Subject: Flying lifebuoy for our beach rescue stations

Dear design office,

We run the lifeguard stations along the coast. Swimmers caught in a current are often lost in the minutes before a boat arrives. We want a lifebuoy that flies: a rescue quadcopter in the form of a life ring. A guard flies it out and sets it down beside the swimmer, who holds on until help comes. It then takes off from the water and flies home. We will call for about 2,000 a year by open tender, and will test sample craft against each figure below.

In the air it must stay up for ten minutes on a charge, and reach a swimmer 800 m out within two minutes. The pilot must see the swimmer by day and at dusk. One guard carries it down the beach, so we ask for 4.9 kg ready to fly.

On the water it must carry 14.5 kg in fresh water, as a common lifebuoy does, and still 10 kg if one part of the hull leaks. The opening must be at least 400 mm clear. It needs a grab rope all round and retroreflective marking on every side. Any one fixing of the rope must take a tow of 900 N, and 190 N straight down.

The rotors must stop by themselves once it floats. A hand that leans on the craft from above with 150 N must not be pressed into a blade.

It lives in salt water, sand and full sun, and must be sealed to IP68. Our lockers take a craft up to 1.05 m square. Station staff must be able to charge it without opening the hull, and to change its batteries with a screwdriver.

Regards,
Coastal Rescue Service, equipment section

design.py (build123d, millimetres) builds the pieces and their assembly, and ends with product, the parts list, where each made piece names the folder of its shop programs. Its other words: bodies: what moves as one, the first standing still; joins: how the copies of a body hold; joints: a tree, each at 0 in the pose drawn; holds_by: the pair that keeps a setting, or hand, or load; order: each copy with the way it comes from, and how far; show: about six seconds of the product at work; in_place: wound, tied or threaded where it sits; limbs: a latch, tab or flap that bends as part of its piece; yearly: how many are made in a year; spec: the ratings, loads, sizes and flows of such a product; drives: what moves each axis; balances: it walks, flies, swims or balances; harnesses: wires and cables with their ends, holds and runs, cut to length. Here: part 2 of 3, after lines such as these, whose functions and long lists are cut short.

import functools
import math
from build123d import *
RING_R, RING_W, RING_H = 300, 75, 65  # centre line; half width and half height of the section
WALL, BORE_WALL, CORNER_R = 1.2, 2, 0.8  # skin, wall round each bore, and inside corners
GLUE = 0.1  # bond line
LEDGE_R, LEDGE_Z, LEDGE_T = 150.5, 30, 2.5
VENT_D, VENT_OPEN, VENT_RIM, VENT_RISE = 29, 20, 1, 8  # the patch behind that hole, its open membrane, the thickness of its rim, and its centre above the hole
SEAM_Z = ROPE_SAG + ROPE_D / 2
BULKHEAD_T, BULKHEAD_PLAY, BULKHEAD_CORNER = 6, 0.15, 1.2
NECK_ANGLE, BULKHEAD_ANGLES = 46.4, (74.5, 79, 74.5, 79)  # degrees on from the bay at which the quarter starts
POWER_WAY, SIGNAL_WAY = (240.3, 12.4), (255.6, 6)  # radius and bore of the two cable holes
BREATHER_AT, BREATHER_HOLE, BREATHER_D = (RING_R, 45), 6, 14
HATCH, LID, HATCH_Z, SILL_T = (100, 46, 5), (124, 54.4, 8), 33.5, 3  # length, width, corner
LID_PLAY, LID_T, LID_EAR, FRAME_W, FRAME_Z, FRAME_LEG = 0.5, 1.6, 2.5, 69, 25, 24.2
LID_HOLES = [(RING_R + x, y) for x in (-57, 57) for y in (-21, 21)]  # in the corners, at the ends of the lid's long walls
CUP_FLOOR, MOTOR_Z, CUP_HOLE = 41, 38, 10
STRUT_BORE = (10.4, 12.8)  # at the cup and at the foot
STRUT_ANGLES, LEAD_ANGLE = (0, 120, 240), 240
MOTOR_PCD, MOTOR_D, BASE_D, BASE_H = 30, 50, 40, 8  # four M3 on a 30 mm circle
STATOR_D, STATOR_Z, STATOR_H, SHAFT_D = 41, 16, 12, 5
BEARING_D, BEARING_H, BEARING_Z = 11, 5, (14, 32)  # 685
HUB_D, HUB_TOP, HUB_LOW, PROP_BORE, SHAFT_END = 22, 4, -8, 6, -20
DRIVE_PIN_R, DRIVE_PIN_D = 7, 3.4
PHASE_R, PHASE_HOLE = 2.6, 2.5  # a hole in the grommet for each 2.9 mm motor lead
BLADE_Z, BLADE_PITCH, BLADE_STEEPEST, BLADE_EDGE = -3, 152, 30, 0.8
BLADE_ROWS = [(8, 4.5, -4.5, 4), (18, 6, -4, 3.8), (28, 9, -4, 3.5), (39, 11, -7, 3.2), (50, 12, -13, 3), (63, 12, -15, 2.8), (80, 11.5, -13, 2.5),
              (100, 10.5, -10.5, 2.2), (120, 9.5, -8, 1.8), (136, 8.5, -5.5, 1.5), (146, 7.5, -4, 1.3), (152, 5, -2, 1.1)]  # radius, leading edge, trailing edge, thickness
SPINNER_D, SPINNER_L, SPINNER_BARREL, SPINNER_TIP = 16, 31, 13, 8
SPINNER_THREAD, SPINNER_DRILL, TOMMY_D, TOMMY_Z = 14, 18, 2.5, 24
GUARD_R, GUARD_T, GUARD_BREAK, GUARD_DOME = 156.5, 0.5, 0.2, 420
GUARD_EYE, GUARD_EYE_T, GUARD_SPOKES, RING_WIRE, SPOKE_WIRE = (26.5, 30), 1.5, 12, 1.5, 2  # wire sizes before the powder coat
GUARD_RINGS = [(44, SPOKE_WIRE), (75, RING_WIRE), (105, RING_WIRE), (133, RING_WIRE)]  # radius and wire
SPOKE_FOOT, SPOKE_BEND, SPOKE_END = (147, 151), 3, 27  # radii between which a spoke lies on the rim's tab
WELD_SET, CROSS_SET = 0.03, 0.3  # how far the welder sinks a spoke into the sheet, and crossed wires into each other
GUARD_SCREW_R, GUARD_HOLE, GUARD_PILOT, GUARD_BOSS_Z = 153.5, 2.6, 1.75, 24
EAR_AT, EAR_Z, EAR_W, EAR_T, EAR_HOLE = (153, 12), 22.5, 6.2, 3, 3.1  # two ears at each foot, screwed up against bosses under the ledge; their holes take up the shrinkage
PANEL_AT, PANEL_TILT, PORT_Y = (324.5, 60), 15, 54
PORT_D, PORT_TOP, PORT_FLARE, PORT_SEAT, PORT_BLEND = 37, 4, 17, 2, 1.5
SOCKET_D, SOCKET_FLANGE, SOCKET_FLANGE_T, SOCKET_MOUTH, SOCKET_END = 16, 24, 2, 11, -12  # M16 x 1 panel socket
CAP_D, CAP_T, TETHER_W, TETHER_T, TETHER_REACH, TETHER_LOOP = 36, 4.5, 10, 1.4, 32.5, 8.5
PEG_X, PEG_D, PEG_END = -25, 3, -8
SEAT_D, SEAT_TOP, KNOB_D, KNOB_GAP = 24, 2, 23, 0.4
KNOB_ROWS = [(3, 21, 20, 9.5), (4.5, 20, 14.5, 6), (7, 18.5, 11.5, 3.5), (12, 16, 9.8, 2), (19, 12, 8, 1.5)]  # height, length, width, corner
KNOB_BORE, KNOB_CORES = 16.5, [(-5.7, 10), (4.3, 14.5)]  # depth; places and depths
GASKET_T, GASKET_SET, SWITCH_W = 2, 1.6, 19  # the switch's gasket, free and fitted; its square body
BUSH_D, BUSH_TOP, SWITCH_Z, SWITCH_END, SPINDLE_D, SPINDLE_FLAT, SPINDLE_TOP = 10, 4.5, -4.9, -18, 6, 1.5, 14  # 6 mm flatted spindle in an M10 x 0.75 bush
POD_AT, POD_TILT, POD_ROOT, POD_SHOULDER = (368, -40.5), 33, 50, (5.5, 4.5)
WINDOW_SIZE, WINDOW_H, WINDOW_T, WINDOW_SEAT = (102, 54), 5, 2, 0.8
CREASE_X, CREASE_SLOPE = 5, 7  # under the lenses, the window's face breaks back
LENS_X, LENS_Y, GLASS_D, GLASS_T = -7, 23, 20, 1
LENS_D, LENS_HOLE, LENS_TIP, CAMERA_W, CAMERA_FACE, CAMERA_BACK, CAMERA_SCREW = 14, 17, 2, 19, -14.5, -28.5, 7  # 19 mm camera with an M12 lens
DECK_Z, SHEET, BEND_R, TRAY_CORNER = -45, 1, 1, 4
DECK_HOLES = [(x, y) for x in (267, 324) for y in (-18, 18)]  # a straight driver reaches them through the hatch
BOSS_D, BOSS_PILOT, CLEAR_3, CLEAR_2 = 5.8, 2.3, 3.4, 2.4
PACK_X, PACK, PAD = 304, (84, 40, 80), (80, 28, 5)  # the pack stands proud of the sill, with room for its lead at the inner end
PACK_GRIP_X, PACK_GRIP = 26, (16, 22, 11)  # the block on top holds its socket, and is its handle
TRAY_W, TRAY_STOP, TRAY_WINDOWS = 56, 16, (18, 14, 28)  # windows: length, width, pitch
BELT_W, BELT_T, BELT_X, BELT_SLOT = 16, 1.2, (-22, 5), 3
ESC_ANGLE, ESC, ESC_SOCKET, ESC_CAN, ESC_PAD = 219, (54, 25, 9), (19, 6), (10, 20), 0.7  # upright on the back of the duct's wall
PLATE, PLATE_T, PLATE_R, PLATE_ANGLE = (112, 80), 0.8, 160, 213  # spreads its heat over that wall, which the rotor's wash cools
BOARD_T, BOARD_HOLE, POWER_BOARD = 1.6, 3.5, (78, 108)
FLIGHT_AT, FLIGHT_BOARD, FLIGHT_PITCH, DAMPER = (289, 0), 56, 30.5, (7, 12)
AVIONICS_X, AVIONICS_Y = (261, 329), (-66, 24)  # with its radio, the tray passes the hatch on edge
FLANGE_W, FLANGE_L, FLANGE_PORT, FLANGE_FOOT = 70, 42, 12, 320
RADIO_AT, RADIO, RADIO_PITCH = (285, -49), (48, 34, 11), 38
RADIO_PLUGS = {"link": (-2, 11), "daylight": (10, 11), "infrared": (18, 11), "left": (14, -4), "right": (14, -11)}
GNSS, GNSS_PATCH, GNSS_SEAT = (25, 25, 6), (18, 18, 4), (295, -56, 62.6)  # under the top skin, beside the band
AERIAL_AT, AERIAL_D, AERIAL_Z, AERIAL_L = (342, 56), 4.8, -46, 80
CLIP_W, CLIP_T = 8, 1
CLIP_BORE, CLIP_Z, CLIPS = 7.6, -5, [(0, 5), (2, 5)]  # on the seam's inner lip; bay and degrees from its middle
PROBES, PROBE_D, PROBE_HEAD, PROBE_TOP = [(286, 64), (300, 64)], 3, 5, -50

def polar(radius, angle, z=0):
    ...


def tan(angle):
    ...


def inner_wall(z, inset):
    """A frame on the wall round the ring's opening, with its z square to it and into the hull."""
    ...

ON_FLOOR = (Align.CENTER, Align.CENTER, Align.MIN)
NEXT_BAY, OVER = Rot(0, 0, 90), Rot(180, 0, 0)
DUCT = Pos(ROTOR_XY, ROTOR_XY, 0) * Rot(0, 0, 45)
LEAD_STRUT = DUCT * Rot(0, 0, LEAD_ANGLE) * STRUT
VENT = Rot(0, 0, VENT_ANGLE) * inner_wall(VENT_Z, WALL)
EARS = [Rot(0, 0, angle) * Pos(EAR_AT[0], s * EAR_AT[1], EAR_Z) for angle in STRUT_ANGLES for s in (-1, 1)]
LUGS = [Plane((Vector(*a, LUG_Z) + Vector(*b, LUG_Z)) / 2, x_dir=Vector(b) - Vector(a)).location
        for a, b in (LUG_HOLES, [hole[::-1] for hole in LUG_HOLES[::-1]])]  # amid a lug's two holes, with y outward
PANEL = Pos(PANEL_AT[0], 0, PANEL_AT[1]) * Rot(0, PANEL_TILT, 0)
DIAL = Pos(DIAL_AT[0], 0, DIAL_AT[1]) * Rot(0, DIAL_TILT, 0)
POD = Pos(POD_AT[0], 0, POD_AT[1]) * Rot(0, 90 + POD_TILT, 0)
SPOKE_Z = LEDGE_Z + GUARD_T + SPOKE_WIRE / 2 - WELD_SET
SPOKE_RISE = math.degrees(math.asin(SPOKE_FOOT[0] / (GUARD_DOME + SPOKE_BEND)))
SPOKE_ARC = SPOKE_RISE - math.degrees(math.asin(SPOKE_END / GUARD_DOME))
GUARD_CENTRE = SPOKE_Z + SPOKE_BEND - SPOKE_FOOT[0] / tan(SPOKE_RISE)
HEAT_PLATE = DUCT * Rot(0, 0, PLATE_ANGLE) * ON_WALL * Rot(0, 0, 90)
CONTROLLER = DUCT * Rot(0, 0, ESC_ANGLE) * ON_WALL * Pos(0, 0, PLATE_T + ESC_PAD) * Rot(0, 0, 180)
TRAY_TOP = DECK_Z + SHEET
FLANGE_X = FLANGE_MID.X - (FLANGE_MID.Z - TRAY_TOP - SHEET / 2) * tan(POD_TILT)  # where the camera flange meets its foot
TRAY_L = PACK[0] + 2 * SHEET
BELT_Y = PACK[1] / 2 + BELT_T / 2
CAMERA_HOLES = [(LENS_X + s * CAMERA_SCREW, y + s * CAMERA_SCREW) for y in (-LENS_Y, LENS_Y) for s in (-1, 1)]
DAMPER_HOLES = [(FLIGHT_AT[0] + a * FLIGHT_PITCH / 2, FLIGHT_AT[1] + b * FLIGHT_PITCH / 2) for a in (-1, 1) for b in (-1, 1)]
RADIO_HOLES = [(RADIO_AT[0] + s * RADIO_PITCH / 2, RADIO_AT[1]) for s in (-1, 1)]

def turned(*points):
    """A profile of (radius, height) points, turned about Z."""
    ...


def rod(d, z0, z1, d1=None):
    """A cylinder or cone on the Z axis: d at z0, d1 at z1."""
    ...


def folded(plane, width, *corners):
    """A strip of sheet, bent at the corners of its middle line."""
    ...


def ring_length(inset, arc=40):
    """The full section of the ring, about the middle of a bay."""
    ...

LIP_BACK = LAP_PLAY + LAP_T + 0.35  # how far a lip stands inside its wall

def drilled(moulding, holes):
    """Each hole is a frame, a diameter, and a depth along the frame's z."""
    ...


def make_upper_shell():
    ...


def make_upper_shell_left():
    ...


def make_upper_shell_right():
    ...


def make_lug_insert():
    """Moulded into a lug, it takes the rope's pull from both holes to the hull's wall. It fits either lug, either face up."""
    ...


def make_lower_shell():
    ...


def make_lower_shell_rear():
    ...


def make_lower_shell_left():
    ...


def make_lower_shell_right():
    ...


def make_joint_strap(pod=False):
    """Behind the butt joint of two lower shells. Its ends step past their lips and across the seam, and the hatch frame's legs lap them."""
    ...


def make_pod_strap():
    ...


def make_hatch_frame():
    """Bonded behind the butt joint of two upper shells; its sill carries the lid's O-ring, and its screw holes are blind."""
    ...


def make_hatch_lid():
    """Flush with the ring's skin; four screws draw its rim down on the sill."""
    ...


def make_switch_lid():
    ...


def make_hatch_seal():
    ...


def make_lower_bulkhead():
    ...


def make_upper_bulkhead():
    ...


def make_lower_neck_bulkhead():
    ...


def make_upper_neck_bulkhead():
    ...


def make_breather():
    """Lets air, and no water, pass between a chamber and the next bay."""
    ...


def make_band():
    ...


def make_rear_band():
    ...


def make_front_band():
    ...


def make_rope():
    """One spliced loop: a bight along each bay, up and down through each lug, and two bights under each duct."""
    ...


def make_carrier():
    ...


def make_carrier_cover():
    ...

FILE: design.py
def make_lead_seal():
    """Plugs the hull's wall and the strut behind it, and squeezes each motor lead by an eighth."""
    r, face = STRUT_BORE[1] / 2, BORE_WALL + 1
    with BuildPart() as seal:
        add(turned((0, -3), (r - 0.3, -3), (r + 0.45, -2), (r + 0.45, face), (r + 1.2, face), (r + 1.2, face + 1.2), (0, face + 1.2)))
        with Locations(Pos(0, 0, -3) * OVER), PolarLocations(PHASE_R, 3):
            CounterSinkHole(PHASE_HOLE / 2, PHASE_HOLE / 2 + 0.5, counter_sink_angle=40)
    return seal.part


def make_motor_stator():
    with BuildPart() as stator:
        add([rod(BASE_D, MOTOR_Z - BASE_H, MOTOR_Z), rod(BEARING_D + 4, BEARING_Z[0], MOTOR_Z)])
        with BuildSketch(Plane.XY.offset(STATOR_Z)):
            Circle(STATOR_D / 2)
            with PolarLocations(STATOR_D / 2 - 4, 12):
                Rectangle(9, 1.6, mode=Mode.SUBTRACT)
        extrude(amount=STATOR_H)
        add([rod(BEARING_D - 2, 0, MOTOR_Z), rod(BEARING_D, 0, BEARING_Z[0] + BEARING_H), rod(BEARING_D, BEARING_Z[1], MOTOR_Z)], mode=Mode.SUBTRACT)
        with Locations((0, 0, MOTOR_Z)), PolarLocations(MOTOR_PCD / 2, 4, 45):
            Hole(1.5, BASE_H - 1)
    return stator.part


def make_motor_bearing():
    with BuildPart() as bearing:
        Cylinder(BEARING_D / 2, BEARING_H, align=ON_FLOOR)
        chamfer(bearing.edges().filter_by(GeomType.CIRCLE), 0.3)
        Hole(SHAFT_D / 2)
    return bearing.part


def make_motor_bell():
    r, top, clip = MOTOR_D / 2, MOTOR_Z - BASE_H - 0.8, BEARING_Z[1] + BEARING_H + 0.05
    with BuildPart() as bell:
        add(turned((0, SHAFT_END), (PROP_BORE / 2 - 0.6, SHAFT_END), (PROP_BORE / 2, SHAFT_END + 0.6), (PROP_BORE / 2, HUB_TOP), (HUB_D / 2, HUB_TOP), (HUB_D / 2, 7),
                   (r - 2, 12), (r, 14), (r, top), (STATOR_D / 2 + 0.5, top), (STATOR_D / 2 + 0.5, 14), (HUB_D / 2, 10), (4, 10), (3.3, BEARING_Z[0] - 0.05),
                   (SHAFT_D / 2 - 0.02, BEARING_Z[0] - 0.05), (SHAFT_D / 2 - 0.02, clip), (3.4, clip), (3.4, clip + 0.7), (SHAFT_D / 2, clip + 0.7), (SHAFT_D / 2, CUP_FLOOR - 0.5), (0, CUP_FLOOR)))
        with Locations((0, 0, HUB_TOP - 3)), PolarLocations(DRIVE_PIN_R, 3, 60):
            Cylinder(DRIVE_PIN_D / 2 - 0.2, 3, align=ON_FLOOR)
    return bell.part


def blade_chords(hand):
    """For each row: its radius, the leading and the trailing edge as (y, z), and its thickness. hand is 1 for anticlockwise, seen from above."""
    slopes = [min(BLADE_PITCH / (2 * math.pi * row[0]), tan(BLADE_STEEPEST)) for row in BLADE_ROWS]
    return [(r, Vector(hand * lead, BLADE_Z + lead * s), Vector(hand * trail, BLADE_Z + trail * s), thick) for (r, lead, trail, thick), s in zip(BLADE_ROWS, slopes)]


def propeller_moulding(hand):
    land = Vector(0, BLADE_EDGE / 2)
    with BuildPart() as blade:
        for radius, lead, trail, thick in blade_chords(hand):
            crest, bulge = lead + (trail - lead) * 0.38, Vector(0, thick - BLADE_EDGE)
            with BuildSketch(Plane.YZ.offset(radius)):
                with BuildLine():
                    Bezier(lead + land, crest + land + bulge * 1.7, trail + land)
                    Line(trail + land, trail - land)
                    Bezier(trail - land, crest - land - bulge * 0.3, lead - land)
                    Line(lead - land, lead + land)
                make_face()
        loft()
    with BuildPart() as prop:
        add(turned((0, HUB_LOW), (HUB_D / 2 - 0.8, HUB_LOW), (HUB_D / 2 - 0.1, HUB_LOW + 0.7), (HUB_D / 2, BLADE_Z), (HUB_D / 2 - 0.15, HUB_TOP), (0, HUB_TOP)))
        with PolarLocations(0, 3):
            add(blade.part)
        add(rod(PROP_BORE - 0.8, HUB_LOW + 2.5, HUB_TOP, PROP_BORE - 0.5), mode=Mode.SUBTRACT)
        with PolarLocations(DRIVE_PIN_R, 6):  # cored; three take the bell's drive pins
            add(rod(DRIVE_PIN_D - 0.2, HUB_LOW + 2, HUB_TOP, DRIVE_PIN_D), mode=Mode.SUBTRACT)
    return prop.part


SHAFT_HOLE = [(Pos(0, 0, HUB_TOP) * OVER, PROP_BORE + 0.1, HUB_TOP - HUB_LOW + 2)]


def make_propeller_ccw():
    return drilled(propeller_moulding(1), SHAFT_HOLE)


def make_propeller_cw():
    return drilled(propeller_moulding(-1), SHAFT_HOLE)


def make_spinner():
    """The propeller's nut, M6 of the hand that its rotor tightens; z runs from its seat to its tip."""
    with BuildPart() as nut:
        add(turned((0, 0), (SPINNER_D / 2 - 0.4, 0), (SPINNER_D / 2, 0.4), (SPINNER_D / 2, SPINNER_BARREL), (SPINNER_TIP / 2, SPINNER_L - 1), (SPINNER_TIP / 2 - 1, SPINNER_L), (0, SPINNER_L)))
        add(turned((0, 0), (3.4, 0), (3, 0.4), (3, SPINNER_THREAD), (2.5, SPINNER_THREAD), (2.5, SPINNER_DRILL), (0, SPINNER_DRILL + 2.5 / tan(59))), mode=Mode.SUBTRACT)
        with Locations(Plane.YZ * Pos(0, TOMMY_Z)):
            Hole(TOMMY_D / 2)
    return nut.part


def guard_z(radius, lift):
    """Height of what lies so far over the spokes' backs."""
    return GUARD_CENTRE + math.sqrt((GUARD_DOME + SPOKE_WIRE / 2 + lift) ** 2 - radius**2)


def make_guard_rim():
    tab = SPOKE_FOOT[0] - 0.5 - LEDGE_R
    with BuildPart() as rim:
        with BuildSketch():
            Circle(GUARD_R)
            Circle(LEDGE_R + 0.5, mode=Mode.SUBTRACT)
            with PolarLocations(LEDGE_R, GUARD_SPOKES):
                Polygon((1.5, 5), (tab, 1.4), (tab, -1.4), (1.5, -5), align=None)
            with PolarLocations(GUARD_SCREW_R, GUARD_SPOKES):
                Circle(GUARD_HOLE / 2, mode=Mode.SUBTRACT)
        extrude(amount=GUARD_T)
        chamfer(rim.faces().sort_by(Axis.Z)[-1].inner_wires().sort_by(SortBy.LENGTH)[-1].edges(), GUARD_BREAK)
    return rim.part


def make_guard_spoke():
    with BuildPart() as spoke:
        with BuildLine(Plane.XZ) as line:
            Line((SPOKE_FOOT[1], SPOKE_Z), (SPOKE_FOOT[0], SPOKE_Z))
            CenterArc((SPOKE_FOOT[0], SPOKE_Z + SPOKE_BEND), SPOKE_BEND, -90, -SPOKE_RISE)
            CenterArc((0, GUARD_CENTRE), GUARD_DOME, 90 - SPOKE_RISE, SPOKE_ARC)
        with BuildSketch(Plane((SPOKE_FOOT[1], 0, SPOKE_Z), x_dir=(0, 1, 0), z_dir=(-1, 0, 0))):
            Circle(SPOKE_WIRE / 2)
        sweep(path=line.wire())
    return spoke.part


def make_guard_ring(radius, wire):
    with BuildPart() as ring:
        Torus(radius, wire / 2)
    return ring.part


def make_guard_eye():
    with BuildPart() as eye:
        Cylinder(GUARD_EYE[1], GUARD_EYE_T, align=ON_FLOOR)
        Hole(GUARD_EYE[0])
    return eye.part


# ---------------------------------------------------------------- knob and ports, in the panel's frame


def make_port_cap():
    top, r = PORT_TOP + CAP_T, TETHER_LOOP / 2
    with BuildPart() as cap:
        add(rod(CAP_D, PORT_TOP, top))
        fillet(cap.edges().sort_by(Axis.Z)[-1], 1.5)
        high, low = top - 0.3 - TETHER_T / 2, top - 0.3 - TETHER_LOOP + TETHER_T / 2
        with BuildLine(Plane.XZ) as tether:
            Line((2 - CAP_D / 2, high), (r - TETHER_REACH, high))
            CenterArc((r - TETHER_REACH, (high + low) / 2), (high - low) / 2, 90, 180)
            Line((r - TETHER_REACH, low), (PEG_X + 3, low))
        with BuildSketch(Plane.YZ.offset(PEG_X + 3)):
            with Locations((0, low)):
                RectangleRounded(TETHER_W, TETHER_T, 0.5)
        sweep(path=tether.wire())
        # The skirt grips the socket's flange, the plug seals its mouth, the peg is bonded in a blind hole
        add(rod(SOCKET_FLANGE - 0.8, PORT_TOP - 1, PORT_TOP + SOCKET_FLANGE_T), mode=Mode.SUBTRACT)
        plug = SOCKET_MOUTH / 2 + 0.3
        add(turned((plug - 1.8, top - 1), (plug - 1.8, 2.5), (plug - 0.6, 2.5), (plug, 3.3), (plug, top - 1)))
        add(Pos(PEG_X, 0, 0) * turned((0, low), (PEG_D / 2 - 0.05, low), (PEG_D / 2 - 0.05, PEG_END + 0.5), (PEG_D / 2 - 0.5, PEG_END), (0, PEG_END)))
    return cap.part


def make_charge_socket():
    top = PORT_TOP + SOCKET_FLANGE_T
    with BuildPart() as socket:
        add([rod(SOCKET_D, SOCKET_END, top), rod(SOCKET_FLANGE, PORT_TOP, top)])
        add(turned((8.45, PORT_TOP), (10.5, PORT_TOP), (10.5, PORT_TOP + 1.15), (8.45, PORT_TOP + 1.15)), mode=Mode.SUBTRACT)  # groove for a 17 x 1.5 O-ring
        add(rod(SOCKET_MOUTH, -4, top), mode=Mode.SUBTRACT)
        with GridLocations(0, 4, 1, 2):
            add(rod(1.5, -5, 1.5))
    return socket.part


def panel_nut(bore, flats, height):
    with BuildPart() as nut:
        with BuildSketch():
            RegularPolygon(flats / 2, 6, major_radius=False)
            Circle(bore / 2, mode=Mode.SUBTRACT)
        extrude(amount=height)
    return nut.part


def make_socket_nut():
    return panel_nut(SOCKET_D, 19, 3)


def make_switch_nut():
    return panel_nut(BUSH_D, 13, 2)


def make_socket_seal():
    with BuildPart() as ring:
        Torus(9.25, 0.75)
    return ring.part


def make_knob_seat():
    with BuildPart() as seat:
        add(DIAL.inverse() * (DIAL * rod(SEAT_D + 4.5, -5, SEAT_TOP, SEAT_D) - ring_length(-0.05)))
        Hole(BUSH_D / 2 + 0.1)
    return seat.part

def make_knob():
    """z = 0 is the rim of its skirt."""
    with BuildPart() as knob:
        for z, length, width, corner in KNOB_ROWS:
            with BuildSketch(Plane.XY.offset(z)):
                RectangleRounded(length, width, corner)
        loft()
        fillet(knob.edges().group_by(Axis.Z)[-1], 0.8)
        skirt = KNOB_ROWS[0][0]
        add(turned((0, 0), (KNOB_D / 2, 0), (KNOB_D / 2 - 0.05, skirt - 0.6), (KNOB_D / 2 - 0.6, skirt), (0, skirt)))
        add(turned((0, 0), (9, 0), (8.5, 2), (5.5, 2.8), (0, 2.8)), mode=Mode.SUBTRACT)  # room for the switch's nut
        add([Pos(x, 0, 0) * rod(3, 0, depth, 2) for x, depth in KNOB_CORES], mode=Mode.SUBTRACT)
        with BuildSketch():
            Circle(SPINDLE_D / 2 + 0.13)
            split(bisect_by=Plane.YZ.offset(SPINDLE_FLAT + 0.13), keep=Keep.BOTTOM)
        extrude(amount=KNOB_BORE, taper=0.52, mode=Mode.SUBTRACT)  # the flat drives the spindle
    return knob.part


def make_switch():
    with BuildPart() as switch:
        add(Pos(0, 0, SWITCH_END) * block((SWITCH_W, SWITCH_W, SWITCH_Z + GASKET_SET - SWITCH_END), 1))
        add(rod(17, SWITCH_Z, 0), mode=Mode.SUBTRACT)  # the rim round the gasket stops on the lid
        add(rod(BUSH_D, SWITCH_Z, BUSH_TOP))
        add(rod(SPINDLE_D + 0.1, SWITCH_Z - 6, BUSH_TOP), mode=Mode.SUBTRACT)
    return switch.part


def make_switch_spindle():
    with BuildPart() as spindle:
        add(rod(SPINDLE_D, SWITCH_Z - 6, SPINDLE_TOP))
        chamfer(spindle.edges().sort_by(Axis.Z)[-1], 0.4)
        with Locations((SPINDLE_FLAT + 2, 0, BUSH_TOP + 0.3)):
            Box(4, 8, 12, align=ON_FLOOR, mode=Mode.SUBTRACT)
    return spindle.part


def make_switch_seal():
    with BuildPart() as washer:
        Cylinder(7.5, GASKET_T, align=ON_FLOOR)
        Hole(BUSH_D / 2)
    return washer.part


def make_vent():
    """Its rim holds the membrane off the wall, so that all of it breathes for the barometer; the hole lies at its low edge, and drains it."""
    centre = VENT * Pos(-VENT_RISE, 0, 0)
    with BuildPart() as patch:
        add(VENT.inverse() * ((centre * rod(VENT_D, -2, 9) & ring_length(WALL + GLUE / 2)) - ring_length(WALL + VENT_RIM + 0.45)))
        add(VENT.inverse() * (centre * rod(VENT_OPEN, -2, 9) - ring_length(WALL + GLUE / 2 + VENT_RIM)), mode=Mode.SUBTRACT)
    return patch.part


# ---------------------------------------------------------------- cameras, in the pod's frame


def crease(inset):
    return Plane((CREASE_X, 0, WINDOW_H - inset), z_dir=(tan(CREASE_SLOPE), 0, 1))


def make_window():
    with BuildPart() as window:
        for inset, mode in ((0, Mode.ADD), (WINDOW_T, Mode.SUBTRACT)):
            with BuildPart(mode=mode) as dome:
                with BuildSketch(Plane.XY.offset(-WINDOW_SEAT)):
                    SlotOverall(WINDOW_SIZE[0] - 2 * inset, WINDOW_SIZE[1] - 2 * inset, rotation=90)
                extrude(amount=WINDOW_SEAT + WINDOW_H - inset)
                fillet(dome.edges().group_by(Axis.Z)[-1], WINDOW_H - inset)
                split(bisect_by=crease(inset), keep=Keep.BOTTOM)
        with Locations((LENS_X, 0, WINDOW_H)), GridLocations(0, 2 * LENS_Y, 1, 2):
            CounterBoreHole(LENS_D / 2 + 1, GLASS_D / 2 + 0.15, GLASS_T)
    return window.part


def make_lens_glass():
    with BuildPart() as glass:
        Cylinder(GLASS_D / 2, GLASS_T, align=ON_FLOOR)
    return glass.part


def make_camera():
    with BuildPart() as camera:
        with BuildSketch(Plane.XY.offset(CAMERA_BACK)):
            RectangleRounded(CAMERA_W, CAMERA_W, 1.5)
        extrude(amount=CAMERA_FACE - CAMERA_BACK)
        add(turned((0, CAMERA_FACE), (6, CAMERA_FACE), (6, LENS_TIP - 6), (LENS_D / 2, LENS_TIP - 5), (LENS_D / 2, LENS_TIP), (5.5, LENS_TIP), (4, LENS_TIP - 1), (0, LENS_TIP - 0.3)))
        with Locations(*[(s * CAMERA_SCREW, s * CAMERA_SCREW, CAMERA_BACK) for s in (-1, 1)]):
            Hole(1, 5.5)
        with Locations((0, 0, CAMERA_BACK)):
            Box(3, 4.2, 5, mode=Mode.SUBTRACT)  # JST SH 3 socket
    return camera.part


# ---------------------------------------------------------------- equipment; z = 0 is each piece's underside


def block(size, corner):
    with BuildPart(mode=Mode.PRIVATE) as body:
        with BuildSketch():
            RectangleRounded(size[0], size[1], corner)
        extrude(amount=size[2])
    return body.part


def make_battery_tray():
    with BuildPart() as tray:
        add(folded(Plane.XZ, TRAY_W, (-TRAY_L / 2, TRAY_STOP), (-TRAY_L / 2, SHEET / 2), (TRAY_L / 2, SHEET / 2), (TRAY_L / 2, TRAY_STOP)))
        with BuildSketch():
            with Locations(*[(x - PACK_X, y) for x, y in DECK_HOLES]):
                Circle(CLEAR_3 / 2)
            with Locations(*[(x, y) for x in BELT_X for y in (-BELT_Y, BELT_Y)]):
                RectangleRounded(BELT_W + 2, BELT_SLOT, 1)
            with GridLocations(TRAY_WINDOWS[2], 0, 3, 1):
                RectangleRounded(*TRAY_WINDOWS[:2], 5)
        extrude(amount=SHEET, mode=Mode.SUBTRACT)
    return tray.part


def make_battery_pad():
    return block(PAD, TRAY_CORNER)


def make_battery():
    with BuildPart() as pack:
        Box(*PACK, align=ON_FLOOR)
        fillet(pack.edges(), 3)
        add(Pos(PACK_GRIP_X, 0, PACK[2]) * block(PACK_GRIP, 2))
    return pack.part


def make_battery_belt():
    height = SHEET + PAD[2] + PACK[2]
    with BuildPart() as belt:
        with BuildSketch(Plane.YZ):
            with Locations((0, height / 2)):
                RectangleRounded(PACK[1] + 2 * BELT_T, height + 2 * BELT_T, 0.5 + BELT_T)
                RectangleRounded(PACK[1], height, 0.5, mode=Mode.SUBTRACT)
        extrude(amount=BELT_W / 2, both=True)
    return belt.part


def on_duct_wall(radius, z):
    """A cylinder about the duct's axis, which lies along Y; its crown is at z."""
    return Pos(0, 0, z - radius) * Rot(90, 0, -90) * rod(2 * radius, -PLATE[1], PLATE[1])


def make_heat_plate():
    chord = 2 * PLATE_R * math.sin(PLATE[0] / (2 * PLATE_R))
    with BuildPart() as plate:
        add(on_duct_wall(PLATE_R + PLATE_T, PLATE_T))
        add(on_duct_wall(PLATE_R, 0), mode=Mode.SUBTRACT)
        add(Pos(0, 0, -15) * block((chord, PLATE[1], 20), TRAY_CORNER), mode=Mode.INTERSECT)
    return plate.part


def make_heat_pad():
    """z = 0 is the speed controller's back."""
    with BuildPart() as pad:
        add(OVER * block(ESC, 2))
        add(NEXT_BAY * on_duct_wall(PLATE_R + PLATE_T, -ESC_PAD), mode=Mode.SUBTRACT)
    return pad.part


def make_speed_controller():
    with BuildPart() as esc:
        add(block(ESC, 2))
        for x, width in ((ESC_SOCKET[0], 21), (-ESC_SOCKET[0], 17.5)):  # MR60 socket for the phases, XT60 for the supply
            with Locations((x, 0, ESC[2])):
                add(block((10.4, width, ESC_SOCKET[1]), 1))
        with Locations((0, 0, ESC[2])):
            Box(4.7, 6, 9, mode=Mode.SUBTRACT)  # JST PH 2 socket for the signal
        with Locations((0, 0.5 - (ESC[1] + ESC_CAN[0]) / 2, ESC_CAN[0] / 2 + 1)), GridLocations(ESC_CAN[1] + 4, 0, 2, 1):
            Cylinder(ESC_CAN[0] / 2, ESC_CAN[1], rotation=(0, 90, 0))  # capacitors for the long supply leads
    return esc.part


def make_power_board():
    with BuildPart() as board:
        add(block((*POWER_BOARD, BOARD_T), 3))
        with Locations(*[(x - RING_R, y) for x, y in DECK_HOLES]):
            Hole(BOARD_HOLE / 2)
    return board.part


def make_flight_board():
    with BuildPart() as board:
        add(block((FLIGHT_BOARD, FLIGHT_BOARD, BOARD_T), 3))
        with GridLocations(FLIGHT_PITCH, FLIGHT_PITCH, 2, 2):  # the 30.5 mm flight controller pattern
            Hole(BOARD_HOLE / 2)
    return board.part


def make_avionics_tray():
    """In the bay's x and y."""
    with BuildPart() as tray:
        with Locations((sum(AVIONICS_X) / 2, sum(AVIONICS_Y) / 2)):
            add(block((AVIONICS_X[1] - AVIONICS_X[0], AVIONICS_Y[1] - AVIONICS_Y[0], SHEET), TRAY_CORNER))
        with Locations(*DECK_HOLES, *DAMPER_HOLES, *RADIO_HOLES):
            Hole(CLEAR_3 / 2, 2)
        with Locations(FLIGHT_AT):
            Hole(FLIGHT_PITCH / 2, 2)
    return tray.part


def make_camera_bracket():
    """Stands on the tray, under its two outer screws, and comes out through the hatch with both cameras."""
    tip = Vector(FLANGE_X, SHEET / 2) + polar(FLANGE_L, 90 - POD_TILT)
    with BuildPart() as bracket:
        add(folded(Plane.XZ, FLANGE_W, (FLANGE_FOOT, SHEET / 2), (FLANGE_X, SHEET / 2), tip))
        with Locations(*DECK_HOLES[2:]):
            Hole(CLEAR_3 / 2, 2)
        with Locations(Pos(0, 0, -TRAY_TOP) * POD * Pos(0, 0, CAMERA_BACK)):
            with Locations(*CAMERA_HOLES):
                Hole(CLEAR_2 / 2, 2)
            with Locations((LENS_X, -LENS_Y), (LENS_X, LENS_Y)):
                Hole(FLANGE_PORT / 2, 2)
    return bracket.part


def make_damper():
    r, h = DAMPER[0] / 2, DAMPER[1]
    with BuildPart() as damper:
        add(turned((1.5, 0), (r, 0), (r, 4), (r - 0.6, h / 2), (r, h - 4), (r, h), (1.5, h), (1.5, h - 5), (0, h - 5), (0, 5), (1.5, 5)))
    return damper.part


def make_radio():
    with BuildPart() as radio:
        add(block(RADIO, 3))
        with GridLocations(RADIO_PITCH, 0, 2, 1):
            Hole(1.5, 6)
        for name, size in (("link", (10, 4.7, 9)), ("daylight", (5.2, 4.4, 6)), ("infrared", (5.2, 4.4, 6))):  # JST PH 4 and GH 3 sockets
            with Locations((*RADIO_PLUGS[name], RADIO[2])):
                Box(*size, mode=Mode.SUBTRACT)
        add([Pos(*RADIO_PLUGS[name], RADIO[2]) * rod(2, 0, 1) for name in ("left", "right")])  # U.FL sockets
    return radio.part


def make_receiver():
    with BuildPart() as receiver:
        add(block(GNSS, 2))
        with Locations((0, 0, GNSS[2])):
            add(block(GNSS_PATCH, 2))
        with Locations((0, GNSS[1] / 2, GNSS[2] / 2)):
            Box(9, 6, 4.4, mode=Mode.SUBTRACT)  # JST GH 6 socket
    return receiver.part


def make_aerial():
    with BuildPart() as aerial:
        Cylinder(AERIAL_D / 2, AERIAL_L, align=ON_FLOOR)
        chamfer(aerial.edges().filter_by(GeomType.CIRCLE), 0.5)
    return aerial.part


def make_cable_clip():
    with BuildPart() as clip:
        Box(CLIP_W, CLIP_W, CLIP_T, align=ON_FLOOR)
        with BuildSketch(Plane.XZ):
            with Locations((0, 1.5 * CLIP_T + CLIP_BORE / 2)):
                Circle(CLIP_BORE / 2 + CLIP_T)
                Circle(CLIP_BORE / 2, mode=Mode.SUBTRACT)
        extrude(amount=CLIP_W / 2 - 1, both=True)
    return clip.part


def make_water_pin():
    """z = 0 is the shoulder under its head."""
    length = PROBE_TOP + RING_H - 0.7
    with BuildPart() as pin:
        add(turned((0, -1), (PROBE_HEAD / 2, -1), (PROBE_HEAD / 2, 0), (PROBE_D / 2, 0), (PROBE_D / 2, length - 0.4), (PROBE_D / 2 - 0.4, length), (0, length)))
    return pin.part


# ---------------------------------------------------------------- screws


def pan_screw(d, length, head, high, point):
    with BuildPart() as screw:
        add(turned((0, -length), (d / 2 - point / 2, -length), (d / 2, point - length), (d / 2, 0), (head / 2, 0), (head / 2, high), (0, high)))
        fillet(screw.edges().sort_by(Axis.Z)[-1], high / 2)
        with Locations((0, 0, high)):
            Box(head / 2, head / 8, high, mode=Mode.SUBTRACT)
            Box(head / 8, head / 2, high, mode=Mode.SUBTRACT)
    return screw.part


def make_guard_screw():
    return pan_screw(2.2, 6.5, 4.2, 1.8, 1.8)


def make_carrier_screw():
    return pan_screw(2.2, 9.5, 4.2, 1.8, 1.8)


def make_deck_screw():
    return pan_screw(2.9, 9.5, 5.5, 2.4, 2.3)


def make_tray_screw():
    return pan_screw(3, 5, 5.6, 2.4, 0.4)


def make_camera_screw():
    return pan_screw(2, 5, 4, 1.6, 0.3)


def make_motor_screw():
    with BuildPart() as screw:
        add(turned((0, -8), (1.15, -8), (1.5, -7.65), (1.5, 0), (2.75, 0), (2.75, 2.7), (2.5, 3), (0, 3)))
        with BuildSketch(Plane.XY.offset(3)):
            RegularPolygon(1.25, 6, major_radius=False)
        extrude(amount=-1.65, mode=Mode.SUBTRACT)
    return screw.part


# ---------------------------------------------------------------- assembly

BAYS = LEFT, REAR, RIGHT, FRONT = [Pos(0, 0, SEAM_Z) * Rot(0, 0, 90 * k) for k in range(4)]  # quarter k runs from bay k to the next
ROTORS = ["rear left", "rear right", "front right", "front left"]
LOWERS = ["Lower shell-1", "Lower shell rear-1", "Lower shell right-1", "Lower shell left-1"]
UPPERS = ["Upper shell left-1", "Upper shell right-1", "Upper shell-1", "Upper shell-2"]
ACROSS = Rot(90, 0, 0) * Pos(0, 0, -BULKHEAD_T / 2)
NECKS = [bay * Rot(0, 0, NECK_ANGLE) * ACROSS for bay in BAYS]
BULKHEADS = [bay * Rot(0, 0, angle) * ACROSS for bay, angle in zip(BAYS, BULKHEAD_ANGLES)]
DUCTS = [bay * DUCT for bay in BAYS]
HUBS = [duct * Rot(0, 0, 60) for duct in DUCTS]
PORTS = [REAR * PANEL * Pos(0, y, 0) for y in (-PORT_Y, PORT_Y)]
LENSES = [FRONT * POD * Pos(LENS_X, y, 0) for y in (-LENS_Y, LENS_Y)]
SIDES = [bay * Pos(PACK_X, 0, DECK_Z) for bay in (LEFT, RIGHT)]
ESCS = [bay * CONTROLLER for bay in BAYS]
FLIGHT_Z = TRAY_TOP + DAMPER[1]
RADIO_TOP = FRONT * Pos(*RADIO_AT, TRAY_TOP + RADIO[2])
RECEIVER_AT = Vector(GNSS_SEAT) - (0, 0, GNSS[2] + GNSS_PATCH[2])
CLIP_FRAMES = [BAYS[k] * Rot(0, 0, angle) * Pos(RING_R - RING_W + WALL + LIP_BACK + GLUE, 0, CLIP_Z) * Rot(0, 90, 0) for k, angle in CLIPS]
RING_FRAMES = [[duct * Pos(0, 0, guard_z(radius, wire / 2 - CROSS_SET)) for duct in DUCTS] for radius, wire in GUARD_RINGS]

if __name__ == "__main__":
    upper, strap, band, vent = make_upper_shell(), make_joint_strap(), make_band(), make_vent()
    hatch_frame, hatch_seal, hatch_lid = make_hatch_frame(), make_hatch_seal(), make_hatch_lid()
    carrier, cover, lead_seal, spinner, carrier_screw = make_carrier(), make_carrier_cover(), make_lead_seal(), make_spinner(), make_carrier_screw()
    rim, spoke, eye, rings = make_guard_rim(), make_guard_spoke(), make_guard_eye(), [make_guard_ring(*ring) for ring in GUARD_RINGS]
    stator, bearing, bell, cw, ccw = make_motor_stator(), make_motor_bearing(), make_motor_bell(), make_propeller_cw(), make_propeller_ccw()
    guard_screw, motor_screw, deck_screw, tray_screw = make_guard_screw(), make_motor_screw(), make_deck_screw(), make_tray_screw()
    deck_places = [bay * Pos(x, y, DECK_Z + (BOARD_T if bay is REAR else 2 * SHEET if bay is FRONT and x > FLANGE_FOOT else SHEET)) for bay in BAYS for x, y in DECK_HOLES]
    tray_places = [Pos(*at, DECK_Z) * OVER for at in DAMPER_HOLES + RADIO_HOLES] + [Pos(*at, FLIGHT_Z + BOARD_T) for at in DAMPER_HOLES]
    assembly = Compound(children=[
        LEFT * make_lower_shell(),  # Lower shell-1
        REAR * make_lower_shell_rear(),  # Lower shell rear-1
        *[bay * lug * make_lug_insert() for bay in BAYS for lug in LUGS],  # Lug insert
        LEFT * make_upper_shell_left(),  # Upper shell left-1
        REAR * make_upper_shell_right(),  # Upper shell right-1
        *[bay * upper for bay in (RIGHT, FRONT)],  # Upper shell
        *[bay * OVER * strap for bay in (LEFT, REAR, RIGHT)],  # Joint strap
        FRONT * OVER * make_pod_strap(),  # Pod strap-1
        *[bay * hatch_frame for bay in BAYS],  # Hatch frame
        *[bay * hatch_seal for bay in BAYS],  # Hatch O-ring
        *[bay * hatch_lid for bay in (LEFT, RIGHT, FRONT)],  # Hatch lid
        REAR * make_switch_lid(),  # Switch lid-1
        *[bay * Pos(*at, HATCH_Z + LID_EAR) * deck_screw for bay in BAYS for at in LID_HOLES],  # Lid screw
        *[place * make_lower_bulkhead() for place in BULKHEADS],  # Lower bulkhead
        *[place * make_upper_bulkhead() for place in BULKHEADS],  # Upper bulkhead
        *[place * make_lower_neck_bulkhead() for place in NECKS],  # Lower neck bulkhead
        *[place * make_upper_neck_bulkhead() for place in NECKS],  # Upper neck bulkhead
        *[place * Pos(*BREATHER_AT) * OVER * make_breather() for place in BULKHEADS],  # Chamber vent
        *[bay * band for bay in (LEFT, RIGHT)],  # Reflective band
        REAR * make_rear_band(),  # Rear reflective band-1
        FRONT * make_front_band(),  # Front reflective band-1
        LEFT * make_rope(),  # Grab rope-1
        *[bay * VENT * vent for bay in BAYS],  # Vent membrane
        *[duct * carrier for duct in DUCTS],  # Motor carrier
        *[duct * cover for duct in DUCTS],  # Carrier cover
        *[duct * ear * Pos(0, 0, -EAR_T) * OVER * carrier_screw for duct in DUCTS for ear in EARS],  # Carrier screw
        *[bay * LEAD_STRUT * lead_seal for bay in BAYS],  # Lead grommet
        *[duct * stator for duct in DUCTS],  # Motor stator
        *[duct * Pos(0, 0, z) * bearing for duct in DUCTS for z in BEARING_Z],  # Motor bearing
        *[hub * bell for hub in HUBS[0::2]],  # Motor bell
        *[hub * bell for hub in HUBS[1::2]],  # Left-hand motor bell
        *[duct * Pos(polar(MOTOR_PCD / 2, 45 + 90 * k, CUP_FLOOR)) * motor_screw for duct in DUCTS for k in range(4)],  # Motor screw
        *[hub * cw for hub in HUBS[0::2]],  # Propeller CW
        *[hub * ccw for hub in HUBS[1::2]],  # Propeller CCW
        *[hub * Pos(0, 0, HUB_LOW) * OVER * spinner for hub in HUBS[0::2]],  # Spinner nut
        *[hub * Pos(0, 0, HUB_LOW) * OVER * spinner for hub in HUBS[1::2]],  # Left-hand spinner nut
        *[duct * Pos(0, 0, LEDGE_Z) * rim for duct in DUCTS],  # Guard rim
        *[duct * Rot(0, 0, 360 / GUARD_SPOKES * k) * spoke for duct in DUCTS for k in range(GUARD_SPOKES)],  # Guard spoke
        *[place * rings[0] for place in RING_FRAMES[0]],  # Guard ring A
        *[place * rings[1] for place in RING_FRAMES[1]],  # Guard ring B
        *[place * rings[2] for place in RING_FRAMES[2]],  # Guard ring C
        *[place * rings[3] for place in RING_FRAMES[3]],  # Guard ring D
        *[duct * Pos(0, 0, guard_z(SPOKE_END, -WELD_SET)) * eye for duct in DUCTS],  # Guard eye
        *[duct * Pos(polar(GUARD_SCREW_R, 360 / GUARD_SPOKES * k, LEDGE_Z + GUARD_T)) * guard_screw for duct in DUCTS for k in range(GUARD_SPOKES)],  # Guard screw
        *[port * make_charge_socket() for port in PORTS],  # Charging socket
        *[port * Pos(0, 0, PORT_TOP + 0.575) * make_socket_seal() for port in PORTS],  # Socket O-ring
        *[port * Pos(0, 0, PORT_SEAT) * OVER * make_socket_nut() for port in PORTS],  # Socket nut
        *[port * make_port_cap() for port in PORTS],  # Port cap
        REAR * DIAL * make_switch(),  # Rotary switch-1
        REAR * DIAL * make_switch_spindle(),  # Switch spindle-1
        REAR * DIAL * Pos(0, 0, SWITCH_Z) * make_switch_seal(),  # Switch gasket-1
        REAR * DIAL * make_knob_seat(),  # Knob seat-1
        REAR * DIAL * Pos(0, 0, SEAT_TOP) * make_switch_nut(),  # Switch nut-1
        REAR * DIAL * Pos(0, 0, SEAT_TOP + KNOB_GAP) * make_knob(),  # Knob-1
        RIGHT * make_lower_shell_right(),  # Lower shell right-1
        FRONT * make_lower_shell_left(),  # Lower shell left-1
        FRONT * POD * make_window(),  # Camera window-1
        *[lens * Pos(0, 0, WINDOW_H - GLASS_T) * make_lens_glass() for lens in LENSES],  # Lens glass
        LENSES[0] * make_camera(),  # Daylight camera-1
        LENSES[1] * make_camera(),  # Infrared camera-1
        *[side * make_battery_tray() for side in SIDES],  # Battery tray
        *[side * Pos(0, 0, SHEET) * make_battery_pad() for side in SIDES],  # Battery pad
        *[side * Pos(0, 0, SHEET + PAD[2]) * make_battery() for side in SIDES],  # Battery
        *[side * Pos(x, 0, 0) * make_battery_belt() for side in SIDES for x in BELT_X],  # Battery strap
        *[bay * HEAT_PLATE * make_heat_plate() for bay in BAYS],  # Heat plate
        *[esc * make_heat_pad() for esc in ESCS],  # Thermal pad
        *[esc * make_speed_controller() for esc in ESCS],  # Speed controller
        REAR * Pos(RING_R, 0, DECK_Z) * make_power_board(),  # Power board-1
        FRONT * Pos(0, 0, DECK_Z) * make_avionics_tray(),  # Avionics tray-1
        FRONT * Pos(0, 0, TRAY_TOP) * make_camera_bracket(),  # Camera bracket-1
        *[FRONT * Pos(*at, TRAY_TOP) * make_damper() for at in DAMPER_HOLES],  # Damper
        FRONT * Pos(*FLIGHT_AT, FLIGHT_Z) * make_flight_board(),  # Flight board-1
        FRONT * Pos(*RADIO_AT, TRAY_TOP) * make_radio(),  # Radio unit-1
        FRONT * Pos(RECEIVER_AT) * make_receiver(),  # Satellite receiver-1
        *[FRONT * Pos(AERIAL_AT[0], s * AERIAL_AT[1], AERIAL_Z) * make_aerial() for s in (-1, 1)],  # Aerial
        *[bay * Pos(*at, 0.7 - RING_H) * make_water_pin() for bay in (FRONT, REAR) for at in PROBES],  # Water pin
        *[place * make_cable_clip() for place in CLIP_FRAMES],  # Medium cable clip
        *[place * deck_screw for place in deck_places],  # Deck screw
        *[FRONT * place * tray_screw for place in tray_places],  # Tray screw
        *[FRONT * POD * Pos(*at, CAMERA_BACK - SHEET) * OVER * make_camera_screw() for at in CAMERA_HOLES],  # Camera screw
    ])


# ---------------------------------------------------------------- wiring
# VBAT   22.2 V from the two packs in parallel, each with a 40 A time-lag fuse ahead of its AWG12 silicone lead (power board J1, J2): 44 A in hover, 112 A for seconds.
#        The knob (J9) switches their return, and so cuts all drives.
# Motors each has its own 45 A controller (J3 to J6, AWG14 silicone behind a 25 A blade fuse), with three AWG16 phases through one strut; sensorless; its signal comes from the flight board (J2, J3).
# +5V    the power board's converter, behind a 2 A fuse, 1.3 A of 3 A: flight board (J10 to J1), satellite receiver (J4), radio (J5) and, from the radio, both cameras.
# +3V3   the flight board's regulator, 0.2 A: controller, gyros, barometer, water pins (J6; the front and the rear pair in parallel).
# PORT   25.2 V from the chargers, 2 A through each socket (J7, J8), fused at 3 A.


def point(frame, x, y, z):
    return [round(v, 2) for v in (frame * Pos(x, y, z)).position]


def heading(frame, x, y, z):
    return [round(v, 5) for v in (frame * Pos(x, y, z)).position - frame.position]


def end(copy, by, frame, at, out, row, **more):
    return {"on": copy, "by": by, "at": point(frame, *at), "out": heading(frame, *out), "row": heading(frame, *row), **more}


def power(ref, **more):
    return {"board": "Power board-1", "ref": ref, **more}


def flight(ref, **more):
    return {"board": "Flight board-1", "ref": ref, **more}


def on_ring(bay, angle, radius, z=0):
    """A place on a run that follows the ring, so many degrees from the middle of a bay."""
    frame = bay * Rot(0, 0, angle)
    return {"at": point(frame, radius, 0, z), "along": heading(frame, 0, 1, 0)}


def in_bulkheads(name, k, way, bundle):
    """Holds in the two bulkheads that follow bay k. Sealant pots the wires in each hole, and stops a hole that has none; it isn't drawn"""
    return {f"{name}{n}": {"by": "glue", "on": f"{piece}-{k + 1}", **on_ring(BAYS[k], angle, way[0], (bundle - way[1]) / 2 + 0.2)}
            for n, piece, angle in ((1, "Lower neck bulkhead", NECK_ANGLE), (2, "Lower bulkhead", BULKHEAD_ANGLES[k]))}


def through(name, k, way):
    """The run through the buoyancy chamber between them."""
    return [f"{name}1", round(math.radians(BULKHEAD_ANGLES[k] - NECK_ANGLE) * way[0]), f"{name}2"]


def on_lip(k, bundle):
    """Bedded in sealant on the seam's inner lip, opposite the speed controller of bay k."""
    return {"by": "glue", "on": LOWERS[k], **on_ring(BAYS[k], 30, RING_R - RING_W + WALL + LIP_BACK + bundle / 2 + 0.3, CLIP_Z)}


def on_wall(k, bundle):
    """Taped to the ring's inner wall, below the power leads, where the signal wires branch in bay k."""
    x, _, z = (inner_wall(SIGNAL_Z, WALL) * Pos(0, 0, bundle / 2 + 0.2)).position
    return {"by": "tape", "on": LOWERS[k], **on_ring(BAYS[k], 14, x, z)}


def in_clip(k):
    frame = CLIP_FRAMES[k - 1]
    return {"by": f"Medium cable clip-{k}", "at": point(frame, 0, 0, 1.5 * CLIP_T + CLIP_BORE / 2), "along": heading(frame, 0, 1, 0)}


def pack_plug(k):
    """On top of pack k, right under the lid."""
    return end(f"Battery-{k + 1}", "XT60", SIDES[k], (PACK_GRIP_X - PACK_GRIP[0] / 2, 0, PACK_LEAD_Z), (-1, 0, 0), (0, 1, 0), after=f"Battery strap-{2 * k + 1}")


def pack_lead(k):
    """Over the pack's top, and down between its inner end and the sill."""
    return [point(SIDES[k], 8 - PACK[0] / 2, 0, PACK_LEAD_Z), point(SIDES[k], -6 - PACK[0] / 2, 0, HATCH_Z - DECK_Z)]


def water_pin(n):
    return end(f"Water pin-{n}", "solder", REAR if n > 2 else FRONT, (*PROBES[(n - 1) % 2], PROBE_TOP), (0, 0, 1), (1, 0, 0))


def esc_supply(k):
    return end(f"Speed controller-{k + 1}", "XT60", ESCS[k], (-ESC_SOCKET[0], 0, ESC[2] + ESC_SOCKET[1]), (0, 0, 1), (0, 1, 0))


def esc_signal(k):
    return end(f"Speed controller-{k + 1}", "JST PH 2", ESCS[k], (0, 0, ESC[2]), (0, 0, 1), (0, 1, 0))


def supply(plug, unit, minus="GND", size="AWG14", amps=11, plus="VBAT"):
    return [[minus, f"{plug}.1", f"{unit}.1", f"{size} silicone black", amps], [plus, f"{plug}.2", f"{unit}.2", f"{size} silicone red", amps]]


def straight(a, b, size, *cores, first=1):
    """Wires from pin to pin, in turn: net, colour, amps."""
    return [[net, f"{a}.{first + k}", f"{b}.{1 + k}", f"{size} silicone {colour}", amps] for k, (net, colour, amps) in enumerate(cores)]


def throttle(plug, unit, net, first):
    return straight(plug, unit, "AWG28", (net, "white", 0.01), ("GND", "black", 0.01), first=first)

def phase_leads(k):
    """The leads are laid in the open strut, passed through the wall and threaded into the loose grommet, which is then slid home; the plug goes on last, and reaches the hatch.
    To change a motor, the plug is unsoldered there, and the old leads pull draw wires in for the new ones."""
    strut, phases = BAYS[k] * LEAD_STRUT, {"U": (0, "black"), "V": (120, "yellow"), "W": (240, "red")}
    ends = {"esc": end(f"Speed controller-{k + 1}", "MR60", ESCS[k], (ESC_SOCKET[0], 0, ESC[2] + ESC_SOCKET[1]), (0, 0, 1), (0, 1, 0), fitted_in_place=True, after=CLOSED)}
    holds, runs, wires = {"fork": {"at": point(strut, 0, -8, 31), "along": heading(strut, 0, -0.5, 0.866)}}, [["fork", 135, point(BAYS[k], 320, 62, 15), "esc"]], []
    for pin, (phase, (angle, colour)) in enumerate(phases.items(), 1):
        # The motor comes with these leads soldered to its windings and potted
        down, across, _ = polar(PHASE_R, angle)
        ends[phase] = end(f"Motor stator-{k + 1}", "solder", DUCTS[k] * Rot(0, 0, LEAD_ANGLE), (BASE_D / 2, across, MOTOR_Z - BASE_H / 2 + 1 - down), (1, 0, 0), (0, 1, 0))
        holds[f"seal {phase}"] = {"by": f"Lead grommet-{k + 1}", "at": point(strut, down, across, 0.6), "along": heading(strut, 0, 0, 1), "after": f"Lead grommet-{k + 1}"}
        runs.append([phase, 138, f"seal {phase}", 32, "fork"])
        wires.append([f"{phase}{k + 1}", f"esc.{pin}", f"{phase}.1", f"AWG16 silicone {colour}", 13])
    return {"name": f"Phases {ROTORS[k]}", "after": f"Motor screw-{4 * k + 1}", "ends": ends, "holds": holds, "runs": runs, "wires": wires}


def aerial_lead(k, name, side):
    radio = end("Radio unit-1", "U.FL", RADIO_TOP, (*RADIO_PLUGS[name], 1), (0, 0, 1), (0, 1, 0), exit=heading(FRONT, 1, 0, 0), keyed="either aerial may take either socket")
    aerial = end(f"Aerial-{k}", "lead", FRONT, (AERIAL_AT[0] - AERIAL_D / 2, side * AERIAL_AT[1], AERIAL_Z + AERIAL_L / 2), (-1, 0, 0), (0, 0, 1))
    return {"name": f"Aerial {name}", "after": LAID, "ends": {"radio": radio, "aerial": aerial}, "cables": [{"kind": "coax", "d": 1.13, "from": "radio", "to": "aerial"}]}


LAID, CLOSED = "Speed controller-4", "@front left deck"
LABEL = "by a coloured sleeve and the lead's length"
SIGNAL_Z = -34
PACK_LEAD_Z = SHEET + PAD[2] + PACK[2] + 6.2
harnesses = [
    {"name": "Left power", "after": LAID,
     "ends": {"pack": pack_plug(0), "side": esc_supply(0), "front": esc_supply(3), "j1": power("J1", keyed=LABEL), "j3": power("J3", keyed=LABEL), "j6": power("J6", keyed=LABEL)},
     "holds": {"g1": on_lip(3, 7.4), **in_bulkheads("fore", 3, POWER_WAY, 7.4), "t1": in_clip(1), "a": on_ring(LEFT, 20, POWER_WAY[0]), "g2": on_lip(0, 12), **in_bulkheads("aft", 0, POWER_WAY, 12)},
     "runs": [["front", 115, "g1", 68, *through("fore", 3, POWER_WAY), 70, "t1", 65, "a", 43, "g2", 68, *through("aft", 0, POWER_WAY), 80, "j6"],
              ["pack", 150, *pack_lead(0), "a"], ["side", 75, "a"], ["aft2", 88, "j3"], ["aft2", 98, "j1"]],
     "wires": supply("j1", "pack", "PACK_N", "AWG12", 22) + supply("j3", "side", plus="DRIVE1") + supply("j6", "front", plus="DRIVE4")},
    {"name": "Right power", "after": LAID,
     "ends": {"pack": pack_plug(1), "side": esc_supply(2), "j2": power("J2", keyed=LABEL), "j5": power("J5", keyed=LABEL)},
     "holds": {"t1": in_clip(2), "g1": on_lip(1, 10), **in_bulkheads("aft", 1, POWER_WAY, 10)},
     "runs": [["j5", 142, "g1", 68, *through("aft", 1, POWER_WAY), 70, "t1", 110, "side"], ["pack", 132, *pack_lead(1), "aft2"], ["j2", 149, "g1"]],
     "wires": supply("j2", "pack", "PACK_N", "AWG12", 22) + supply("j5", "side", plus="DRIVE3")},
    {"name": "Rear power", "after": LAID, "ends": {"rear": esc_supply(1), "j4": power("J4", keyed=LABEL)}, "runs": [["rear", 95, "j4"]], "wires": supply("j4", "rear", plus="DRIVE2")},
    {"name": "Left signals", "after": LAID,
     "ends": {"j1": flight("J1", keyed=LABEL), "j2": flight("J2", keyed=LABEL), "j10": power("J10"), "front": esc_signal(3), "side": esc_signal(0)},
     "holds": {"a": on_wall(3, 3.6), **in_bulkheads("fore", 3, SIGNAL_WAY, 3.6), "b": on_wall(0, 3.6), **in_bulkheads("aft", 0, SIGNAL_WAY, 3.2)},
     "runs": [["j1", 90, "a"], ["j2", 90, "a"], ["a", 108, "front"], ["b", 108, "side"],
              {"via": ["a", 148, *through("fore", 3, SIGNAL_WAY), 118, "b", 148, *through("aft", 0, SIGNAL_WAY), 85, "j10"], "cover": "twisted"}],
     "wires": straight("j10", "j1", "AWG24", ("+5V", "red", 1.3), ("GND", "black", 1.3), ("VSENSE", "yellow", 0.01), ("CHARGING", "blue", 0.01))
     + throttle("j2", "side", "ESC1", 1) + throttle("j2", "front", "ESC4", 3)},
    {"name": "Right signals", "after": LAID,
     "ends": {"j3": flight("J3", keyed=LABEL), "j6": flight("J6"), "side": esc_signal(2), "rear": esc_signal(1), **{f"pin{n}": water_pin(n) for n in range(1, 5)}},
     "holds": {"front fork": on_ring(FRONT, 9, RING_R - 2, -18), **in_bulkheads("fore", 2, SIGNAL_WAY, 2.8), "a": on_wall(2, 2.8),
               **in_bulkheads("aft", 1, SIGNAL_WAY, 2.2), "b": on_wall(1, 2.2), "c": on_ring(FRONT, -7, SIGNAL_WAY[0], -2)},
     "runs": [{"via": ["b", 148, *through("aft", 1, SIGNAL_WAY), 118, "a", 148, *through("fore", 2, SIGNAL_WAY), 38, "c", 40, "j3"], "cover": "twisted"}, ["a", 108, "side"], ["b", 108, "rear"],
              ["j6", 31, "front fork", 39, "pin1"], ["front fork", 39, "pin2"], ["c", 95, "front fork"], ["b", 75, "pin3"], ["b", 90, "pin4"]],
     "wires": throttle("j3", "rear", "ESC2", 1) + throttle("j3", "side", "ESC3", 3)
     + [[net, a, b, f"AWG28 silicone {colour}", 0.01] for n, net, colour in ((1, "PROBE", "blue"), (2, "GND", "black")) for a, b in ((f"j6.{n}", f"pin{n}.1"), (f"pin{n}.1", f"pin{n + 2}.1"))]},
    *[phase_leads(k) for k in range(4)],
    *[{"name": f"Charging port {k}", "after": f"Socket nut-{k}",
       "ends": {"socket": end(f"Charging socket-{k}", "solder", port, (0, 0, SOCKET_END), (0, 0, -1), (0, 1, 0), pitch=4), "board": power(f"J{6 + k}", keyed="either port may take either plug", after=CLOSED)},
       "runs": [["socket", 135, "board"]], "wires": straight("board", "socket", "AWG20", (f"PORT{k}", "red", 2), ("PACK_N", "black", 2))} for k, port in enumerate(PORTS, 1)],
    {"name": "Knob", "after": "Switch nut-1",
     "ends": {"switch": end("Rotary switch-1", "solder", REAR * DIAL, (0, 0, SWITCH_END), (0, 0, -1), (0, 1, 0), pitch=5), "board": power("J9")},
     "runs": [["switch", 135, "board"]], "wires": straight("board", "switch", "AWG26", ("KNOB_A", "orange", 0.01), ("KNOB_B", "brown", 0.01))},
    {"name": "Radio", "after": LAID,
     "ends": {"board": flight("J5", keyed=LABEL), "radio": end("Radio unit-1", "JST PH 4", RADIO_TOP, (*RADIO_PLUGS["link"], 0), (0, 0, 1), (1, 0, 0))},
     "runs": [["board", 70, "radio"]], "wires": straight("board", "radio", "AWG26", ("+5V", "red", 1), ("GND", "black", 1), ("RADIO_TX", "yellow", 0.01), ("RADIO_RX", "green", 0.01))},
    {"name": "Satellite receiver", "after": "Satellite receiver-1",
     "ends": {"board": flight("J4", after=CLOSED), "unit": end("Satellite receiver-1", "JST GH 6", FRONT * Pos(RECEIVER_AT), (0, GNSS[1] / 2, GNSS[2] / 2), (0, 1, 0), (1, 0, 0))},
     "runs": [["board", 110, "unit"]],
     "wires": straight("board", "unit", "AWG28", ("+5V", "red", 0.05), ("GNSS_TX", "yellow", 0.01), ("GNSS_RX", "green", 0.01), ("SCL", "blue", 0.01), ("SDA", "white", 0.01), ("GND", "black", 0.05))},
    *[{"name": f"{name.title()} camera", "after": LAID,
       "ends": {"radio": end("Radio unit-1", "JST GH 3", RADIO_TOP, (*RADIO_PLUGS[name], 0), (0, 0, 1), (1, 0, 0), keyed=LABEL),
                "camera": end(f"{name.title()} camera-1", "JST SH 3", lens, (0, 0, CAMERA_BACK), (0, 0, -1), (0, 1, 0))},
       "runs": [{"via": ["radio", length, "camera"], "cover": "twisted"}],
       "wires": straight("radio", "camera", "AWG28", ("+5V", "red", 0.12), ("GND", "black", 0.12), (name.upper(), "yellow", 0.01))} for name, lens, length in zip(("daylight", "infrared"), LENSES, (70, 100))],
    aerial_lead(1, "right", -1) | {"runs": [["radio", 60, "aerial"]]},
    aerial_lead(2, "left", 1) | {"runs": [["radio", 145, "aerial"]]},
]


# ---------------------------------------------------------------- product


def copies(name, count, first=1):
    return [f"{name}-{k}" for k in range(first, first + count)]


def made(folder, material, finish, **more):
    return {"folder": folder, "material": material, "finish": finish, **more}


def bought(name, material, finish, grams, **more):
    return {"bought": name, "material": material, "finish": finish, "grams": grams, **more}


def thread(male, d, pitch, z0, z1, x=0, y=0):
    return {"male": male, "d": d, "pitch": pitch, "from": [x, y, z0], "to": [x, y, z1]}


def put(names, frame=Location(), way=1, travel=150):
    """A step of the assembly: the copies come in along the z axis of that frame."""
    return {"put": [names] if isinstance(names, str) else names, "from": heading(frame, 0, 0, way), "travel": travel}


ORANGE, GREY, BLACK, POWDER = "#f24a12 plastic", "#bdbdbd plastic", "#1c1c1c plastic", "#bdbdbd paint"
MOTOR = "waterproof brushless outrunner motor 4112, 500 rpm/V, 22.2 V, 650 W"
SWITCH = "sealed rotary switch IP68, 2 positions at 90 degrees with detents, 30 V 0.5 A"
TAPE = "self-adhesive SOLAS retroreflective tape, 58 mm"
FRAMES = copies("Hatch frame", 4)
BELLS = ["Motor bell-1", "Left-hand motor bell-1", "Motor bell-2", "Left-hand motor bell-2"]
NUTS = ["Spinner nut-1", "Left-hand spinner nut-1", "Spinner nut-2", "Left-hand spinner nut-2"]
BANDS = ["Reflective band-1", "Rear reflective band-1", "Reflective band-2", "Front reflective band-1"]
PROPELLERS = ["Propeller CW-1", "Propeller CCW-1", "Propeller CW-2", "Propeller CCW-2"]
CAP_HINGE = [TETHER_LOOP / 2 - TETHER_REACH, 0, PORT_TOP + CAP_T - 1]
RINGS = [f"Guard ring {letter}" for letter in "ABCD"]
WIRE = "stainless steel 316"  # hard drawn for spokes and rings
STRAPS = [*copies("Joint strap", 3), "Pod strap-1"]
WALLS = ["bulkhead", "neck bulkhead"]
CAMERAS = ["Daylight camera-1", "Infrared camera-1"]


def lug_inserts(k):
    return copies("Lug insert", len(LUGS), len(LUGS) * k + 1)


def lower_steps(k, frame=Location(), way=1):
    """A lower shell is moulded over its two inserts, and goes into the jig with them."""
    group = f"{ROTORS[k]} lower quarter"
    return [{"group": group, "steps": [put(lug_inserts(k)), put(LOWERS[k])]}, put(f"@{group}", frame, way)]


def spokes(k):
    return copies("Guard spoke", GUARD_SPOKES, GUARD_SPOKES * k + 1)


def guard_steps(k):
    return [put(f"Guard rim-{k + 1}"), put(spokes(k)), put([f"{name}-{k + 1}" for name in (*RINGS, "Guard eye")])]


def deck_steps(k):
    """An upper quarter, built upside down: the struts are shut only when the motor's leads lie in them."""
    n, bay = k + 1, BAYS[k]
    steps = [put(UPPERS[k]), put([f"Upper {wall}-{n}" for wall in WALLS], way=-1), put(f"Chamber vent-{n}", BULKHEADS[k], -1, 5), put(f"Vent membrane-{n}", bay * VENT, travel=5),
             put(f"Motor carrier-{n}", way=-1), put(copies("Carrier screw", len(EARS), len(EARS) * k + 1), way=-1),
             put([f"Motor stator-{n}", BELLS[k], *copies("Motor bearing", 2, 2 * k + 1)], way=-1), put(copies("Motor screw", 4, 4 * k + 1)),
             {"put": [f"Lead grommet-{n}"], "path": [heading(bay * LEAD_STRUT, 0, 0, 7), [0, 0, -60]]}, put(f"Carrier cover-{n}", way=-1)]
    if k < len(PORTS):
        steps += [put(f"Socket O-ring-{n}", PORTS[k]), put(f"Charging socket-{n}", PORTS[k]), put(f"Socket nut-{n}", PORTS[k], -1)]
    return steps + [put("Satellite receiver-1", way=-1)] * (bay is RIGHT)
